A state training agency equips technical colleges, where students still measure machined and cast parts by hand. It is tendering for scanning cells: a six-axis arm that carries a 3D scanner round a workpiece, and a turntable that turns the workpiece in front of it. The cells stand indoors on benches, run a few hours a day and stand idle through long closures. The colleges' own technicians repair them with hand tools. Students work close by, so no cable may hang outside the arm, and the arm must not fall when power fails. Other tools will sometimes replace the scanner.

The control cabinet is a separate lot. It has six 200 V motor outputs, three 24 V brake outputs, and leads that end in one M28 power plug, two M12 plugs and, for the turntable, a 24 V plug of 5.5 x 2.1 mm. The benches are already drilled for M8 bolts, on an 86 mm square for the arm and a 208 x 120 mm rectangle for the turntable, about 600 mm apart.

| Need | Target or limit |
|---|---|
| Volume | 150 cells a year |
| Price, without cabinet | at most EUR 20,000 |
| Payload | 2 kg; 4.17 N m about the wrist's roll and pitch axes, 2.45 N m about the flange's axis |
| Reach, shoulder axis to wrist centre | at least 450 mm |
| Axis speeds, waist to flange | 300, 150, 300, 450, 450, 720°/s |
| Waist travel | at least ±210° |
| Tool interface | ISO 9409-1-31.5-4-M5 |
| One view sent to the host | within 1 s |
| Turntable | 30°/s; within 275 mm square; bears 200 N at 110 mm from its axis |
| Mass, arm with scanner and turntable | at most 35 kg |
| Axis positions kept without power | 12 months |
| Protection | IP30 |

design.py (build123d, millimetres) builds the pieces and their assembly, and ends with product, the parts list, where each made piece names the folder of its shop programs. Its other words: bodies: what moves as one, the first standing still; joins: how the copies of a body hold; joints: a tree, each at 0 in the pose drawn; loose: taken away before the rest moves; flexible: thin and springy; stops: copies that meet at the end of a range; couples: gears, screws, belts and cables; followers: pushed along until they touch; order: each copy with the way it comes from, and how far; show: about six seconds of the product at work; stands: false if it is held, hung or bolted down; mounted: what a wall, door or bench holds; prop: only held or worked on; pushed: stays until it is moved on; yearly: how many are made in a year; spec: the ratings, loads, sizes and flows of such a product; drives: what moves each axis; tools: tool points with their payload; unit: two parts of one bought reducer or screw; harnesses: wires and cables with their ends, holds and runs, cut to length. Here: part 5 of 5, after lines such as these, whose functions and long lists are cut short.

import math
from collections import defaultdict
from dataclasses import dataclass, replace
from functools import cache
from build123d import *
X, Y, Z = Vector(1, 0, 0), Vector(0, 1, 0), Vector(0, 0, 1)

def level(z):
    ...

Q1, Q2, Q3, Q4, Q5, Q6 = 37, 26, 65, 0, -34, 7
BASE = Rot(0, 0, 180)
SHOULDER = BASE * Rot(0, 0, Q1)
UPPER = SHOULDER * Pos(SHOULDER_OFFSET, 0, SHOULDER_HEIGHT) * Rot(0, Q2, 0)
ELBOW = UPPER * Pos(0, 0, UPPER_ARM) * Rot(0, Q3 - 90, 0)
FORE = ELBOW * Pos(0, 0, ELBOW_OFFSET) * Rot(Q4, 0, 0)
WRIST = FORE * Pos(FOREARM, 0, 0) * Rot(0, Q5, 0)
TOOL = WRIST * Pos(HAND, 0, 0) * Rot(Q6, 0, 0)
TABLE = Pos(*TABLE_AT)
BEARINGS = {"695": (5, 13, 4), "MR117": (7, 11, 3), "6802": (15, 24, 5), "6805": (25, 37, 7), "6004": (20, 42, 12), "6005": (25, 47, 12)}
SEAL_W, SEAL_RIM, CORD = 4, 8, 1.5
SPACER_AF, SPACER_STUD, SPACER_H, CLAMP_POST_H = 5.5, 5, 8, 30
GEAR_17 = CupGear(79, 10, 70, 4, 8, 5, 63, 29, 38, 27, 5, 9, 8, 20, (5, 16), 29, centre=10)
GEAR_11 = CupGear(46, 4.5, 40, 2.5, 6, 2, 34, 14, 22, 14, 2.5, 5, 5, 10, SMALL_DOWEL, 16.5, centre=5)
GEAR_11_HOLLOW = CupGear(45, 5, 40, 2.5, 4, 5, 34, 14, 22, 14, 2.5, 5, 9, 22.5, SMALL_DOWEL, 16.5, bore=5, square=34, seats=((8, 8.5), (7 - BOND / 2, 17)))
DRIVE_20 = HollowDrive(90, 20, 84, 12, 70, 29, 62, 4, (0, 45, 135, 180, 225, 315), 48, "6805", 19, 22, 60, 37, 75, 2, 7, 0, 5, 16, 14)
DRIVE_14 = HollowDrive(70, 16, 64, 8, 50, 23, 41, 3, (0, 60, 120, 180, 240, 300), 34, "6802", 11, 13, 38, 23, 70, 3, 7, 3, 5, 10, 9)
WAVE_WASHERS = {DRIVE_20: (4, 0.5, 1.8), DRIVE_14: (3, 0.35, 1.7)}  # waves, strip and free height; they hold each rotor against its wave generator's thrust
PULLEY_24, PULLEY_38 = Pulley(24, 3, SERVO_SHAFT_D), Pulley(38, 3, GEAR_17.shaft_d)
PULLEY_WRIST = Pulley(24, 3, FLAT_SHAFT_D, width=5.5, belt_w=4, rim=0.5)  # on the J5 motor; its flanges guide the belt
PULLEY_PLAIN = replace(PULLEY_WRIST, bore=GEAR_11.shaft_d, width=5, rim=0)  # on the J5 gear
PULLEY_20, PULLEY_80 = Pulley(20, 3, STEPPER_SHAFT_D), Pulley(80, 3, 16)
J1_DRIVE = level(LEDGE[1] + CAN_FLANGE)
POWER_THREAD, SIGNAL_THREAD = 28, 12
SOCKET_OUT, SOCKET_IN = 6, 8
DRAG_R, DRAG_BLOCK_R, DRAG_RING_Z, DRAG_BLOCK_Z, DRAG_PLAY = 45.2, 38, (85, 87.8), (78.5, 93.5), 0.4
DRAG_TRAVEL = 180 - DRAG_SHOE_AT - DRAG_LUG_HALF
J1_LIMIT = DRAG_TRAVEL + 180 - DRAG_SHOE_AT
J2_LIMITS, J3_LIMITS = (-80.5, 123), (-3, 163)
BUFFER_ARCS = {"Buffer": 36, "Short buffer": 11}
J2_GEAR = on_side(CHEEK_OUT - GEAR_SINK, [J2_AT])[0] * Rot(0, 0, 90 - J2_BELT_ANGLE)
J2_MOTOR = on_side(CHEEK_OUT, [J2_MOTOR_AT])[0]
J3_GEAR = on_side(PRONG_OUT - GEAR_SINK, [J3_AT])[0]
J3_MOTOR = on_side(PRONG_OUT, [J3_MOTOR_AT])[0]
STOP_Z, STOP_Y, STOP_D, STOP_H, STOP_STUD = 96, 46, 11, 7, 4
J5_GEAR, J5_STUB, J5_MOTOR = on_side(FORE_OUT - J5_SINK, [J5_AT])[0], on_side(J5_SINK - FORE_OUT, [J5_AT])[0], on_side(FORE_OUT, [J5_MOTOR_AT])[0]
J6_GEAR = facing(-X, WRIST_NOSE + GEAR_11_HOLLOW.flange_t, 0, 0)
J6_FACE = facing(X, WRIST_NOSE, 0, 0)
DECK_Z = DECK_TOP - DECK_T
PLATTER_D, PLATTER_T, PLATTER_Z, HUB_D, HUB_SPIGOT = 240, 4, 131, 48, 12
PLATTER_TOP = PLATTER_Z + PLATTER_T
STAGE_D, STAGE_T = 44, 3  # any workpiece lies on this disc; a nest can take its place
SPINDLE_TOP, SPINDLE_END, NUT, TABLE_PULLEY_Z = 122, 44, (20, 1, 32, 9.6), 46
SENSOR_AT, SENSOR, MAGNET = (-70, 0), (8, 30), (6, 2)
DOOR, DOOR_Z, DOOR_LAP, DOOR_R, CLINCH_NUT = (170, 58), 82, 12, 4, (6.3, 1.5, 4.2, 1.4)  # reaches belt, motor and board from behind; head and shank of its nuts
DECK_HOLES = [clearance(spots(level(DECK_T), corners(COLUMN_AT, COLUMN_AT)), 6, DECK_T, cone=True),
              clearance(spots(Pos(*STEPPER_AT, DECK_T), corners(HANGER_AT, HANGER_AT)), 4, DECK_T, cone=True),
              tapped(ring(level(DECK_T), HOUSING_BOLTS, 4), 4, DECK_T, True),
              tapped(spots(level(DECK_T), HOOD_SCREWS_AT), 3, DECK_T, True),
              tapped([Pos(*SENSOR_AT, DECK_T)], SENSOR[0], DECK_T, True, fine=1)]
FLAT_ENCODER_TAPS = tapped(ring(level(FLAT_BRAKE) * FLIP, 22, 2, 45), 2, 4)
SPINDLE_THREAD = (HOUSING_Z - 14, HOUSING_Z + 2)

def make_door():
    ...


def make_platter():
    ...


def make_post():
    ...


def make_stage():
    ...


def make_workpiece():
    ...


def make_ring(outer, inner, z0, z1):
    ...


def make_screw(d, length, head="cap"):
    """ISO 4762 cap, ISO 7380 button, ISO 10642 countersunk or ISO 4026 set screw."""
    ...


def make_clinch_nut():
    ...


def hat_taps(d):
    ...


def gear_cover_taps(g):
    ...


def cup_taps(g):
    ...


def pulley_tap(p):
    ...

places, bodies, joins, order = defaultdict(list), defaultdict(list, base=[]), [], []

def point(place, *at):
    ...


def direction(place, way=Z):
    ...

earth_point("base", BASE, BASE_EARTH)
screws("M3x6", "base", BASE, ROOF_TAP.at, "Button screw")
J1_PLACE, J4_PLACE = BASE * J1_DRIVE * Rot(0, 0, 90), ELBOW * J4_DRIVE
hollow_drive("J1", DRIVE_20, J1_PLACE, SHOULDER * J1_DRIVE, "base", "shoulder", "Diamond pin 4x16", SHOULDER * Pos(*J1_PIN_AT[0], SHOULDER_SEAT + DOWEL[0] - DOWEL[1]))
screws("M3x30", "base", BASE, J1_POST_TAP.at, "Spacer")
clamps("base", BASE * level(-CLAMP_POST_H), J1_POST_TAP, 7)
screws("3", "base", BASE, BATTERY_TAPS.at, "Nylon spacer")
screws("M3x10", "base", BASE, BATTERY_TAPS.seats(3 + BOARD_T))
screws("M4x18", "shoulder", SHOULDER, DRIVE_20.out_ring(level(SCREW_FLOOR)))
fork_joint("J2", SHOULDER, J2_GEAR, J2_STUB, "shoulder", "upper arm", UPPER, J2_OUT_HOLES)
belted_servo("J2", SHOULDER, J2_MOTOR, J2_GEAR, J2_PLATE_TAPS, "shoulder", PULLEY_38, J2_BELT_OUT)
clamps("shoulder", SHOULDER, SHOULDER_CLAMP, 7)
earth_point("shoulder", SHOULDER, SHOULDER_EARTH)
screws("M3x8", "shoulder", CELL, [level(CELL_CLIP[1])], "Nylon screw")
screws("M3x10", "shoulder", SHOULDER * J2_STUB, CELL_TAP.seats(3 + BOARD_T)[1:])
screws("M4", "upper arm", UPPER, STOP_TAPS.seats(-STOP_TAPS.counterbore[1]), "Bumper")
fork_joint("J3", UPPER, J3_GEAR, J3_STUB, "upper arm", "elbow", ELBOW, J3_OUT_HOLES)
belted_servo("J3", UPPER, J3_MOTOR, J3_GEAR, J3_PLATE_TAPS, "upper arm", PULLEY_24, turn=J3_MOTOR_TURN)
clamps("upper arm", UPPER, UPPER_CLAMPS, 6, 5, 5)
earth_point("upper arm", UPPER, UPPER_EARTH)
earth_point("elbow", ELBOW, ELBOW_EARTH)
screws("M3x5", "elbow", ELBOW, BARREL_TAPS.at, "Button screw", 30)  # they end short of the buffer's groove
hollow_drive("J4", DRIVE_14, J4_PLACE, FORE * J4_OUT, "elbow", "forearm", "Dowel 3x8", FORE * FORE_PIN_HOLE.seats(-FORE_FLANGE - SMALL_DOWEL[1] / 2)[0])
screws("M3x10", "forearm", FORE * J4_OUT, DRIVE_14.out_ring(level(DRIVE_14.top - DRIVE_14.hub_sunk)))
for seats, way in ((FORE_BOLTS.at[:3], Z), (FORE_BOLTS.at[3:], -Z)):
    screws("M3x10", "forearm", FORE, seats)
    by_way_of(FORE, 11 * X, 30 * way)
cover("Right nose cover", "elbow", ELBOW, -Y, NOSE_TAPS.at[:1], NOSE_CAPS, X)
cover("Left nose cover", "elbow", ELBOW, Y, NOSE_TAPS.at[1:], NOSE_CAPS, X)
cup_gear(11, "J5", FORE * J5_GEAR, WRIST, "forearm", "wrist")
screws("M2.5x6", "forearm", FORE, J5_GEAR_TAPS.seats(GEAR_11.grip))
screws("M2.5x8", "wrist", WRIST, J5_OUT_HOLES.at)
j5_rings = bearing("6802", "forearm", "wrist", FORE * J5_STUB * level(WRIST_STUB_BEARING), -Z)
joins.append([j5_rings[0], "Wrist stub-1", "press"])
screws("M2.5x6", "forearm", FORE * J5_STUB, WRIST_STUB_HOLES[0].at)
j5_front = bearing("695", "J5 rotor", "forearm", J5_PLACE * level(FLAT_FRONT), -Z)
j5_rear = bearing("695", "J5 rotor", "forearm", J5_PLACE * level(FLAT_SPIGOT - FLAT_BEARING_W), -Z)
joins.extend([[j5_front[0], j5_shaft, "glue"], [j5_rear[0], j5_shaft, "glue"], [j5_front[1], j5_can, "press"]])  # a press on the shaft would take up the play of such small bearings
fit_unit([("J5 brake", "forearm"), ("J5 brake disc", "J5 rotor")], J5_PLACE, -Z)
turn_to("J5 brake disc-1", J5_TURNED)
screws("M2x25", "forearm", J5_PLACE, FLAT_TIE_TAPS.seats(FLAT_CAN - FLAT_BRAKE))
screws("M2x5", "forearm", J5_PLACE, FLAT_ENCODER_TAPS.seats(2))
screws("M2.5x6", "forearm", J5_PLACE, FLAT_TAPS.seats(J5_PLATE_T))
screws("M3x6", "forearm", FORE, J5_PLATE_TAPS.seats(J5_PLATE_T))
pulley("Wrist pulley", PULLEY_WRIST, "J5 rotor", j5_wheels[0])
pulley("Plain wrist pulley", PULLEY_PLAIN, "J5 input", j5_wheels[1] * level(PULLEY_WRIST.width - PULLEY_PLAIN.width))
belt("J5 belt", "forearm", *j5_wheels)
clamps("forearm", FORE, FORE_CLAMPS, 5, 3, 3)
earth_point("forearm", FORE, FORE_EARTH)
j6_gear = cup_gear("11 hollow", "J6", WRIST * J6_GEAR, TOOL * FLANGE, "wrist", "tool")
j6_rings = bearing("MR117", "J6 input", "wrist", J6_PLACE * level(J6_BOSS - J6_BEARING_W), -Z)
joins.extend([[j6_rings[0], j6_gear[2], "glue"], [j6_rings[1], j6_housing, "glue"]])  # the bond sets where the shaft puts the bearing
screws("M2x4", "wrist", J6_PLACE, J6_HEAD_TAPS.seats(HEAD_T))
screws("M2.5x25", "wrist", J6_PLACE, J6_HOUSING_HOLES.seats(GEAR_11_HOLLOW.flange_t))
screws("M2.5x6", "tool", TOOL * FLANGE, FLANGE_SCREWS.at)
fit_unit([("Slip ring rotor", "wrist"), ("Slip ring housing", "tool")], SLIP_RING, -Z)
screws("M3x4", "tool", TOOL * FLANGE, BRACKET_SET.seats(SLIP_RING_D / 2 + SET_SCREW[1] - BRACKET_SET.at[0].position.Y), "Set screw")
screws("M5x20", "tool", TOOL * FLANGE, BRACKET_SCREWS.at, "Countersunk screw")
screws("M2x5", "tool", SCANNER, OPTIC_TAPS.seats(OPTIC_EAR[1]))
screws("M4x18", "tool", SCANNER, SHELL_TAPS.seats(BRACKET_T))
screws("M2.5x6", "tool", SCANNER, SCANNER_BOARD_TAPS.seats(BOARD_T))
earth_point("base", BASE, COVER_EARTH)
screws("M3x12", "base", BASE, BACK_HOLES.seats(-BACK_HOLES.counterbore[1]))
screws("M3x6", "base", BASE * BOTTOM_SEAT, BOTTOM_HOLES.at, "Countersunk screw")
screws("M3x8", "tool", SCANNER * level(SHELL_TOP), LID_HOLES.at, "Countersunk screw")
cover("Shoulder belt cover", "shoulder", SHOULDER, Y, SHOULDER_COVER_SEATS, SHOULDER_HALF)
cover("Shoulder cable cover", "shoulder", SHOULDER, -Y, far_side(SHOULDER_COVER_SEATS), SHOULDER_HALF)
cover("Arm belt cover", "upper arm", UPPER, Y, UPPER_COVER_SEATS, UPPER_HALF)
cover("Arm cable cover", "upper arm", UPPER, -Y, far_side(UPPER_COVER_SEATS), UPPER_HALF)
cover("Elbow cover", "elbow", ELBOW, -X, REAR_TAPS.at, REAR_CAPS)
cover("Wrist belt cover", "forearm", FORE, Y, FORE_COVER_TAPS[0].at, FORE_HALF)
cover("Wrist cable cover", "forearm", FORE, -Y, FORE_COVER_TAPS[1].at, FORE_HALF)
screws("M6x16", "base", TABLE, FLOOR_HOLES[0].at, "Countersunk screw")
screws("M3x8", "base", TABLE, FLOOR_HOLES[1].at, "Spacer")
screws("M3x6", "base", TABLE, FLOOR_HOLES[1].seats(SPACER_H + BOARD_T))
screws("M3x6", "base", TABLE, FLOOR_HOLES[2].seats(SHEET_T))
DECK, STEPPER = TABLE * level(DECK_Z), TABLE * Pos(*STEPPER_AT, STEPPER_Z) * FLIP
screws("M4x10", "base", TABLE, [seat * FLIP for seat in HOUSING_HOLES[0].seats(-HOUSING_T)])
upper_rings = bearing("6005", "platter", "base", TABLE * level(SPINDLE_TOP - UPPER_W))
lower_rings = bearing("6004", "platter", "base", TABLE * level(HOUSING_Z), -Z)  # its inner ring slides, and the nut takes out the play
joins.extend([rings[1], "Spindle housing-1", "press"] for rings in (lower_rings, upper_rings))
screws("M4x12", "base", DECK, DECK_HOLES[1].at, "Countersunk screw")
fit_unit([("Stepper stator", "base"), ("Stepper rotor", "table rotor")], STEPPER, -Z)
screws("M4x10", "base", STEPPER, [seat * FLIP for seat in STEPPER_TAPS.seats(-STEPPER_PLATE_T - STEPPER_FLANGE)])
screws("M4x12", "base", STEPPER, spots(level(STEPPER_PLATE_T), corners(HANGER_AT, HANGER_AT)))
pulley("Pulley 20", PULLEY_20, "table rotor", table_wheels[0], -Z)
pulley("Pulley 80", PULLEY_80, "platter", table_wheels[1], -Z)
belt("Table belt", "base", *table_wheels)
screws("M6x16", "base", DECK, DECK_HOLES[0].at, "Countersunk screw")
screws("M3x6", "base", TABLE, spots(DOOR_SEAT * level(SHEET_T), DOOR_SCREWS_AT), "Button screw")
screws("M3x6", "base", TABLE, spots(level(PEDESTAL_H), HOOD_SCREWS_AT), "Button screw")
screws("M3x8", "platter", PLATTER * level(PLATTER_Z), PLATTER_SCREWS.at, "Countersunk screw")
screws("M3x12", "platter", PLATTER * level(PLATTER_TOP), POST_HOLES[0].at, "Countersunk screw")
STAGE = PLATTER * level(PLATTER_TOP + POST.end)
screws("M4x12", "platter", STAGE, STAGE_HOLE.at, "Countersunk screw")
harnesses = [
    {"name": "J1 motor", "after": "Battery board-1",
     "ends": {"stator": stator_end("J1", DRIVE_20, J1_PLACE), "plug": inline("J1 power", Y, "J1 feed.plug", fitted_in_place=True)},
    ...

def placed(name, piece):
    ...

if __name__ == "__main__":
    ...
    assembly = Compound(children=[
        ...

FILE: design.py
        *placed("Clinch nut M3", make_clinch_nut()),  # Clinch nut M3
        *placed("Door", make_door()),  # Door
        *placed("Button screw M3x6", make_screw(3, 6, "button")),  # Button screw M3x6
        *placed("Platter", make_platter()),  # Platter
        *placed("Magnet", make_ring(MAGNET[0], 0, 0, MAGNET[1])),  # Magnet
        *placed("Post", make_post()),  # Post
        *placed("Stage", make_stage()),  # Stage
        *placed("Countersunk screw M3x12", make_screw(3, 12, "sunk")),  # Countersunk screw M3x12
        *placed("Workpiece", make_workpiece()),  # Workpiece
    ])

# ================================================================ the product
WHITE, DARK, STEEL, BLACK = "#e0d9cc paint", "#3d3230 paint", "steel", "blackened steel"
A356, A6061, C45, S235, FREE_CUTTING = "aluminium A356", "aluminium 6061-T6", "steel C45", "mild steel S235", "free-cutting steel 11SMnPb30"


def made(material, finish, *names, **more):
    return {name: {"folder": name.lower().replace(" ", "_"), "material": material, "finish": finish, **more} for name in names}


def female(*tables):
    return [{"male": False, "d": h.d, "pitch": h.pitch, "from": point(p), "to": point(p, 0, 0, -h.depth)} for h in tables for p in h.at]


def thread(male, d, pitch, z0, z1):
    return {"male": male, "d": d, "pitch": pitch, "from": [0, 0, z0], "to": [0, 0, z1]}


def unit(name, parts, material=STEEL):
    """A bought unit: each part with its grams, finish and threads."""
    return {part: {"bought": name, "material": material, "grams": grams, "finish": finish, **({"threads": threads[0]} if threads else {})} for part, (grams, finish, *threads) in parts.items()}


def hinge(name, on, moves, place, axis=Z, limits=None, pose=0):
    return {"name": name, "type": "hinge", "on": on, "moves": moves, "at": point(place), "axis": direction(place, axis), **({"range": [v - pose for v in limits]} if limits else {})}


# Cap screws are of class 12.9, button and countersunk screws of class 10.9.
STANDARDS = {"Screw": "ISO4762", "Earth screw": "ISO4762", "Button screw": "ISO7380", "Countersunk screw": "ISO10642", "Set screw": "ISO4026", "Dowel": "ISO2338", "Washer": "ISO7089"}
ENCODER = "17-bit absolute multi-turn encoder, 5 V, RS-485, with a 3.6 V back-up input that takes 30 uA"

product = {
    "name": "Six-axis arm with 3D scanner and turntable",
    "yearly": 150,
    "pieces": {
        **made("cast iron", WHITE, "Base", "Shoulder"),
        **made(A356, WHITE, "Upper arm", "Elbow", "Forearm"),
        **made(A6061, WHITE, "Wrist", "J6 motor housing", "Socket cover"),
        **made("PA12", "white plastic", "J1 cable guard", "J4 cable guard"),
        **made("PA12", WHITE, "Shoulder belt cover", "Shoulder cable cover", "Arm belt cover", "Arm cable cover", "Right nose cover", "Left nose cover", "Elbow cover", "Wrist belt cover", "Wrist cable cover"),
        **made(A6061, "aluminium", "J4 motor can", "J1 end cap", "J4 end cap", "J5 motor can", "J5 end cap", "J1 stop ring", "Scanner bracket", "Scanner shell", "Spindle housing", "Hanger", "Platter", "Stage"),
        **made(C45, BLACK, "J1 motor can", "J1 rotor shaft", "J4 rotor shaft", "J5 rotor shaft", "J1 output hub", "J4 output hub", "Stub", "Wrist stub", "Stop dog", "J1 stop shoe"),
        **made("TPU", "black rubber", "J1 buffer", *BUFFER_ARCS),  # 95 Shore A
        **made("PBT-GF30", "white plastic", "J1 stator liner", "J4 stator liner", "Wrist stator liner"),
        **made(C45, BLACK, "Spindle", threads=[thread(True, *NUT[:2], *SPINDLE_THREAD)]),
        **made("stainless steel 304", "stainless steel", "J1 cable tube", "J4 cable tube", "Wrist tube"),
        **made("stainless steel 303", "stainless steel", "Tool flange", "Post"),
        **made(S235, "zinc steel", "Deck plate", threads=female(*DECK_HOLES[2:])),
        **made(S235, "zinc steel", "J2 motor plate", "J3 motor plate", "J5 motor plate", "Stepper plate", "Floor plate", "Bottom cover"),
        **made(FREE_CUTTING, "zinc steel", "Column"),
        **made("steel DC01", DARK, "Hood", "Panel", "Door"),
        **made(A6061, DARK, "Scanner lid"),
        **made("acrylic", "#2e2422 plastic", "Scanner window"),
        **made("FR4", "green plastic", "Battery board", "Cell board", "Scanner board", "Table board"),
        **unit("strain wave reducer, hollow hat type, size 20, 100:1, with crossed roller bearing",
               {"J1 flexspline": (380, STEEL), "J1 circular spline": (370, STEEL, female(hat_taps(DRIVE_20))), "J1 wave generator": (80, STEEL)}),
        **unit("strain wave reducer, hollow hat type, size 14, 80:1, with crossed roller bearing",
               {"J4 flexspline": (220, STEEL), "J4 circular spline": (150, STEEL, female(hat_taps(DRIVE_14))), "J4 wave generator": (40, STEEL)}),
        **unit("strain wave reducer, sealed cup type, size 17, 100:1, with crossed roller bearing and input shaft",
               {"Gear 17 circular spline": (560, STEEL, female(gear_cover_taps(GEAR_17))), "Gear 17 flexspline": (120, STEEL, female(cup_taps(GEAR_17))), "Gear 17 wave generator": (100, STEEL)}),
        **unit("strain wave gear set, short cup, size 11, 80:1, which its maker builds into a housing to this drawing, with crossed roller bearing and input shaft",
               {"Gear 11 circular spline": (80, STEEL), "Gear 11 flexspline": (25, STEEL, female(cup_taps(GEAR_11))), "Gear 11 wave generator": (17, STEEL)}),
        **unit("strain wave gear set, short cup, size 11, 50:1, which its maker builds into a housing to this drawing, with crossed roller bearing and hollow input shaft",
               {"Gear 11 hollow circular spline": (70, STEEL), "Gear 11 hollow flexspline": (25, STEEL, female(cup_taps(GEAR_11_HOLLOW))), "Gear 11 hollow wave generator": (20, STEEL)}),
        **unit("frameless servo motor 60 mm, 200 V, 200 W, 0.55 Nm", {"J1 stator": (210, "copper"), "J1 rotor": (42, BLACK)}),
        **unit("frameless servo motor 38 mm, 200 V, 50 W, 0.16 Nm", {"J4 stator": (80, "copper"), "J4 rotor": (14, BLACK)}),
        **unit("frameless servo motor 29 mm, 200 V, 30 W, 0.08 Nm", {"J6 stator": (38, "copper"), "J6 rotor": (8, BLACK)}),
        **unit(f"AC servo motor 40 mm, 200 V, 100 W, 0.32 Nm, short shaft, with 24 V brake that holds at least 0.25 Nm, and {ENCODER}",
               {"Servo stator": (330, BLACK), "Servo rotor": (90, STEEL), "Servo brake": (200, STEEL), "Servo encoder": (40, "black plastic")}),
        **unit("frameless servo motor 29 mm, 200 V, 50 W, 0.1 Nm", {"J5 stator": (52, "copper"), "J5 rotor": (11, BLACK)}),
        **unit("spring-applied brake 38 x 14, 24 V, 0.15 Nm", {"J5 brake": (85, STEEL, female(FLAT_ENCODER_TAPS)), "J5 brake disc": (4, BLACK)}),
        **unit("magnetic code ring 14 x 4", {"J5 code ring": (2, BLACK)}),
        **unit(f"28 mm kit housing for a 14 mm ring, {ENCODER}", {"J5 encoder": (4, "black plastic")}, "PC"),
        **unit("stepper motor NEMA 23, 1.5 A, 0.9 Nm", {"Stepper stator": (520, BLACK), "Stepper rotor": (200, STEEL)}),
        **unit("magnetic code ring 34 x 25", {"J1 code ring": (10, BLACK)}),
        **unit("magnetic code ring 24 x 15", {"J4 code ring": (7, BLACK)}),
        **unit("magnetic code ring 14 x 7", {"J6 code ring": (2, BLACK)}),
        **unit(f"read head for a 34 mm ring, {ENCODER}", {"J1 encoder head": (3, "green plastic")}, "FR4"),
        **unit(f"read head for a 24 mm ring, {ENCODER}", {"J4 encoder head": (2, "green plastic")}, "FR4"),
        **unit(f"read head for a 14 mm ring, with lead and 120 ohm terminator, {ENCODER}", {"J6 encoder head": (1, "green plastic")}, "FR4"),
        **{name: {"bought": f"timing pulley {p.pitch}GT, {p.teeth} teeth, bore {p.bore}" + ("" if p.rim else ", without flanges"), "material": A6061, "finish": "aluminium", "threads": female(pulley_tap(p))}
           for name, p in (("Pulley 20", PULLEY_20), ("Pulley 24", PULLEY_24), ("Pulley 38", PULLEY_38), ("Pulley 80", PULLEY_80), ("Wrist pulley", PULLEY_WRIST), ("Plain wrist pulley", PULLEY_PLAIN))},
        **{name: {"bought": f"timing belt {size}", "material": "rubber CR", "finish": "black rubber"}
           for name, size in (("J2 belt", "237-3GT-6"), ("J3 belt", "330-3GT-6"), ("J5 belt", "210-3GT-4"), ("Table belt", "312-3GT-6"))},
        **{f"Bearing {size} {ring_name} ring": {"bought": f"BEARING {size}"} for size in BEARINGS for ring_name in ("inner", "outer")},
        **{f"Lip seal {d}": {"bought": f"radial shaft seal {d} x {d + SEAL_RIM} x {SEAL_W}", "material": "rubber NBR", "finish": "black rubber"} for d in (13, 15, 22, 25)},
        **{f"O-ring {d}": {"bought": f"ORING {d}x{CORD}"} for d in (40, 54)},
        **{name: {"bought": f"{STANDARDS[name.rpartition(' ')[0]]} {name.rpartition(' ')[2]}"} for name in places if name.rpartition(" ")[0] in STANDARDS},
        **{f"Spacer M3x{h}": {"bought": f"hexagon spacer M3 x {h}, male and female", "material": "brass C360", "finish": "brass",
                              "threads": [thread(True, 3, 0.5, 0, -SPACER_STUD), thread(False, 3, 0.5, h, h - SPACER_STUD)]} for h in (SPACER_H, CLAMP_POST_H)},
        **unit("hardened pull dowel ISO 8735 6 x 32", {"J1 stop pin": (6.5, STEEL)}),
        **unit("hardened diamond locating pin 4 x 16, shank h6, end 5 long and 0.02 under", {"Diamond pin 4x16": (1.4, STEEL)}),
        **unit("PTFE-lined plain bush 4 x 5.5 x 3", {"Tube bush": (0.2, STEEL)}),
        **unit("keyed nano socket insert 3.2 mm, five contacts, 1 A, with leads", {"Tool socket": (0.1, "black plastic")}, "PBT-GF30"),
        **unit("self-clinching nut M3 for 1.5 mm sheet", {"Clinch nut M3": (0.4, "zinc steel", [thread(False, 3, 0.5, -CLINCH_NUT[3], CLINCH_NUT[1])])}),
        **unit("lithium cell ER14505, size AA, 3.6 V, 2.4 Ah, with leads", {"Back-up cell": (19, "blue plastic")}),
        **unit("nylon snap cradle 14.5 x 50", {"Cell clip": (1.5, "black plastic")}, "PA6"),
        **unit("countersunk nylon screw M3 x 8", {"Nylon screw M3x8": (0.1, "white plastic", [thread(True, 3, 0.5, -2, -8)])}, "PA6"),
        **unit("capsule slip ring 8 mm, five ways, 1 A, with a screened 90 ohm pair for USB 2.0, and a keyed nano plug on its rotor", {"Slip ring rotor": (1, "brass"), "Slip ring housing": (2, STEEL)}),
        **{f"Cable clamp {d}": {"bought": f"nylon P-clamp for {d} mm cable", "material": "PA6", "finish": "black plastic"} for d in (3, 5, 6, 7)},
        **unit("slit strain-relief grommet 10 x 2.6", {"Grommet": (0.3, "black rubber")}, "rubber NBR"),
        **unit("rubber cable sleeve 4.4 x 2.6, 3 long", {"Cable sleeve": (0.1, "black rubber")}, "rubber NBR"),
        **unit("barbed nylon cable bush 5 x 4.2 x 9", {"Cable bush": (0.1, "white plastic")}, "PA6"),
        **unit("barbed nylon cable bush 5 x 4.2 x 6", {"Short cable bush": (0.1, "white plastic")}, "PA6"),
        **unit("serrated lock washer DIN 6798 A 4.3", {"Earth lock washer": (0.2, "zinc steel")}),
        **unit("nylon spacer 7 x 3.2 x 3", {"Nylon spacer 3": (0.1, "white plastic")}, "PA6"),
        **unit("urethane bumper 11 x 7 with M4 stud", {"Bumper M4": (2, "#e0d9cc plastic", [thread(True, 4, 0.7, 0, -STOP_STUD - 1)])}, "TPU"),

        **{f"{joint} preload spring": {"bought": "wave washer for bearing {}, {} waves, strip {}, free height {}".format(d.bearing, *WAVE_WASHERS[d]), "material": "spring steel", "finish": BLACK, "flexible": True}
           for joint, d in (("J1", DRIVE_20), ("J4", DRIVE_14))},
        **unit("barbed cap with a thin head, for a 6 mm hole", {"Hole cap 6": (0.1, "#e0d9cc plastic")}, "LDPE"),
        **unit("barbed hole plug 8", {"Hole plug": (0.2, "#e0d9cc plastic")}, "LDPE"),
        **unit("round panel socket 28 mm, 26 solder pins, 250 V, 5 A", {"Power socket": (40, "chrome", [thread(True, POWER_THREAD, 1, 0, -SOCKET_IN)])}),
        **unit("screened M12 panel socket, A-coded, 5 pins, 60 V, 4 A", {"Signal socket": (12, "chrome", [thread(True, SIGNAL_THREAD, 1, 0, -SOCKET_IN)])}),
        **unit("screened M12 panel socket, B-coded, 5 pins, for USB 2.0 and 24 V", {"Scanner socket": (12, "chrome", [thread(True, SIGNAL_THREAD, 1, 0, -SOCKET_IN)])}),
        **unit("lock nut M28 x 1", {"Power socket nut": (5, "chrome", [thread(False, POWER_THREAD, 1, 0, 3)])}),
        **unit("lock nut M12 x 1", {"Signal socket nut": (2, "chrome", [thread(False, SIGNAL_THREAD, 1, 0, 3)])}),
        **unit("infrared global-shutter camera module, 1280 x 800, USB 2.0 video class, 5 V, with trigger input, lens, metal foot and flat tail", {"Camera": (5, "black plastic")}, A6061),
        **unit("laser and micromirror fringe projector module, 5 V, 1 W, with metal foot and leads", {"Projector": (8, "black plastic")}, A6061),
        **unit("Hall proximity sensor M8 x 1, 5 V, with leads", {"Home sensor": (10, "stainless steel", [thread(True, SENSOR[0], 1, 0, -SENSOR[1])])}),
        "Workpiece": {"bought": "the customer's workpiece, a milled block", "material": A6061, "finish": "#a8978f paint", "prop": True},
        "Magnet": {"bought": "MAGNET 6x2"},
        "Switch": {"bought": "SWITCH rocker"},
        "Jack": {"bought": "JACK 5.5x2.1"},
        "Nut M8x1": {"bought": "ISO4035 M8x1"},
        **unit("self-locking bearing nut GUK 20 x 1", {"Spindle nut": (30, "zinc steel", [thread(False, *NUT[:2], 0, NUT[3])])}),
    },
    "bodies": dict(bodies),
    "joins": joins,
    # The cabinet keeps J1 within 240 each way, J2 within -80 to 120 and J3 within 0 to 160; their stops lie just beyond.
    "joints": [
        hinge("J1", "base", "shoulder", BASE * J1_DRIVE * level(DRIVE_20.race_h / 2), Z, (-J1_LIMIT, J1_LIMIT), Q1),
        hinge("J2", "shoulder", "upper arm", UPPER, Y, J2_LIMITS, Q2),
        hinge("J3", "upper arm", "elbow", ELBOW, Y, J3_LIMITS, Q3),
        hinge("J4", "elbow", "forearm", J4_PLACE * level(DRIVE_14.race_h / 2), Z, (-200, 200), Q4),
        hinge("J5", "forearm", "wrist", WRIST, Y, (-120, 120), Q5),
        hinge("J6", "wrist", "tool", WRIST * J6_GEAR * level(-9), -Z, (-360, 360), Q6),
        hinge("table", "base", "platter", TABLE * level(DECK_Z)),
        {"name": "unload", "type": "slide", "on": "platter", "moves": "workpiece", "at": point(STAGE, 0, 0, STAGE_T), "axis": [0, 0, 1], "range": [0, 20], "loose": True},
        hinge("J1 stop ring", "shoulder", "J1 stop ring", SHOULDER * level(sum(DRAG_RING_Z) / 2), Z, (-DRAG_TRAVEL, DRAG_TRAVEL)),
        hinge("J1 rotor", "base", "J1 rotor", J1_PLACE),
        hinge("J2 input", "shoulder", "J2 input", SHOULDER * J2_GEAR),
        hinge("J2 rotor", "shoulder", "J2 rotor", SHOULDER * J2_MOTOR),
        hinge("J3 input", "upper arm", "J3 input", UPPER * J3_GEAR),
        hinge("J3 rotor", "upper arm", "J3 rotor", UPPER * J3_MOTOR),
        hinge("J4 rotor", "elbow", "J4 rotor", J4_PLACE),
        hinge("J5 input", "forearm", "J5 input", FORE * J5_GEAR),
        hinge("J5 rotor", "forearm", "J5 rotor", FORE * J5_MOTOR),
        hinge("J6 input", "wrist", "J6 input", WRIST * J6_FACE),
        hinge("table rotor", "base", "table rotor", STEPPER, -Z),
    ],
    "followers": [{"joint": "J1 stop ring", "between": [f"J1 stop shoe-{k}", "J1 stop pin-1"], "pushed": True} for k in (1, 2)],
    "stops": [*({"joint": "J1 stop ring", "at": way * DRAG_TRAVEL, "between": [f"J1 stop shoe-{k}", "Shoulder-1"]} for k, way in ((1, 1), (2, -1))),
              *({"joint": "J2", "at": at - Q2, "between": [buffer, "Stop dog-1"]} for buffer, at in zip(("Short buffer-1", "Buffer-1"), J2_LIMITS)),
              *({"joint": "J3", "at": at - Q3, "between": [buffer, "Stop dog-2"]} for buffer, at in zip(("Buffer-2", "Buffer-3"), J3_LIMITS))],
    "couples": [
        {"follows": "J1 rotor", "drive": "J1", "ratio": 101, "between": ["J1 wave generator-1", "J1 circular spline-1"], "unit": True},
        {"follows": "J2 input", "drive": "J2", "ratio": -100, "between": ["Gear 17 wave generator-1", "Gear 17 flexspline-1"], "unit": True},
        {"follows": "J2 rotor", "drive": "J2 input", "between": ["Pulley 24-1", "Pulley 38-1"], "belt": "J2 belt-1"},
        {"follows": "J3 input", "drive": "J3", "ratio": -100, "between": ["Gear 17 wave generator-2", "Gear 17 flexspline-2"], "unit": True},
        {"follows": "J3 rotor", "drive": "J3 input", "between": ["Pulley 24-2", "Pulley 24-3"], "belt": "J3 belt-1"},
        {"follows": "J4 rotor", "drive": "J4", "ratio": 81, "between": ["J4 wave generator-1", "J4 circular spline-1"], "unit": True},
        {"follows": "J5 input", "drive": "J5", "ratio": -80, "between": ["Gear 11 wave generator-1", "Gear 11 flexspline-1"], "unit": True},
        {"follows": "J5 rotor", "drive": "J5 input", "between": ["Wrist pulley-1", "Plain wrist pulley-1"], "belt": "J5 belt-1"},
        {"follows": "J6 input", "drive": "J6", "ratio": -50, "between": ["Gear 11 hollow wave generator-1", "Gear 11 hollow flexspline-1"], "unit": True},
        {"follows": "table rotor", "drive": "table", "between": ["Pulley 20-1", "Pulley 80-1"], "belt": "Table belt-1"},
    ],
    # Ratings are the lesser of the gear's own and of motor torque x ratio x 0.7; the stepper's holding torque is its peak.
    "drives": [
        {"joint": "J1", "by": ["J1 stator-1", "J1 rotor-1"], "rated": 38, "peak": 82, "speed": 300},
        {"joint": "J2", "by": ["Servo stator-1", "Servo rotor-1"], "rated": 31, "peak": 70, "speed": 150, "brake": True},
        {"joint": "J3", "by": ["Servo stator-2", "Servo rotor-2"], "rated": 22, "peak": 67, "speed": 300, "brake": True},
        {"joint": "J4", "by": ["J4 stator-1", "J4 rotor-1"], "rated": 7.8, "peak": 23, "speed": 450},
        {"joint": "J5", "by": ["J5 stator-1", "J5 rotor-1"], "rated": 4.5, "peak": 10, "speed": 450, "brake": True},
        {"joint": "J6", "by": ["J6 stator-1", "J6 rotor-1"], "rated": 2.8, "peak": 8.3, "speed": 720},
        {"joint": "table", "by": ["Stepper stator-1", "Stepper rotor-1"], "rated": 1.8, "peak": 2.5, "speed": 30},
    ],
    "tools": [{"on": "Tool flange-1", "at": point(TOOL), "payload_kg": 2}],
    "harnesses": harnesses,
    "order": order,
    "show": [
        {"move": {"J4": -12, "J5": 11, "J6": -16, "table": 40}, "seconds": 1.4},
        {"move": {"J1": 12, "J2": 20, "J3": -12, "J4": -61, "J5": 31, "J6": -10, "table": 80}, "seconds": 1.5},
        {"move": {"J1": -8, "J2": 22, "J3": -42, "J4": 0, "J5": 40, "J6": -7, "table": 120}, "seconds": 1.5},
        {"move": {"J1": -28, "J2": 20, "J3": -12, "J4": 61, "J5": 31, "J6": -4, "table": 160}, "seconds": 1.5},
        {"move": {"J1": -8, "J2": -15, "J3": 55, "J4": 0, "J5": -72, "J6": -7, "table": 200}, "seconds": 1.5},
        {"move": {"J1": 0, "J2": 0, "J3": 0, "J4": 0, "J5": 0, "J6": 0, "table": 230}, "seconds": 1.2},
    ],
    "stands": False,
    "mounted": ["Base-1", "Floor plate-1"],  # four M8 bolts each, which belong to the bench
    "spec": {"grams": 19000 + 250 + 10750,
             "ip": 30, "mates": [["Tool flange-1", "PCD 31.5"]],
             "loads": [{"joint": "J4", "newton_metres": 4.17}, {"joint": "J5", "newton_metres": 4.17}, {"joint": "J6", "newton_metres": 2.45},
                       {"on": "Platter-1", "newtons": 200, "way": [0, 0, -1], "at": point(TABLE, PLATTER_D / 2 - 10, 0, PLATTER_TOP)}]},
}
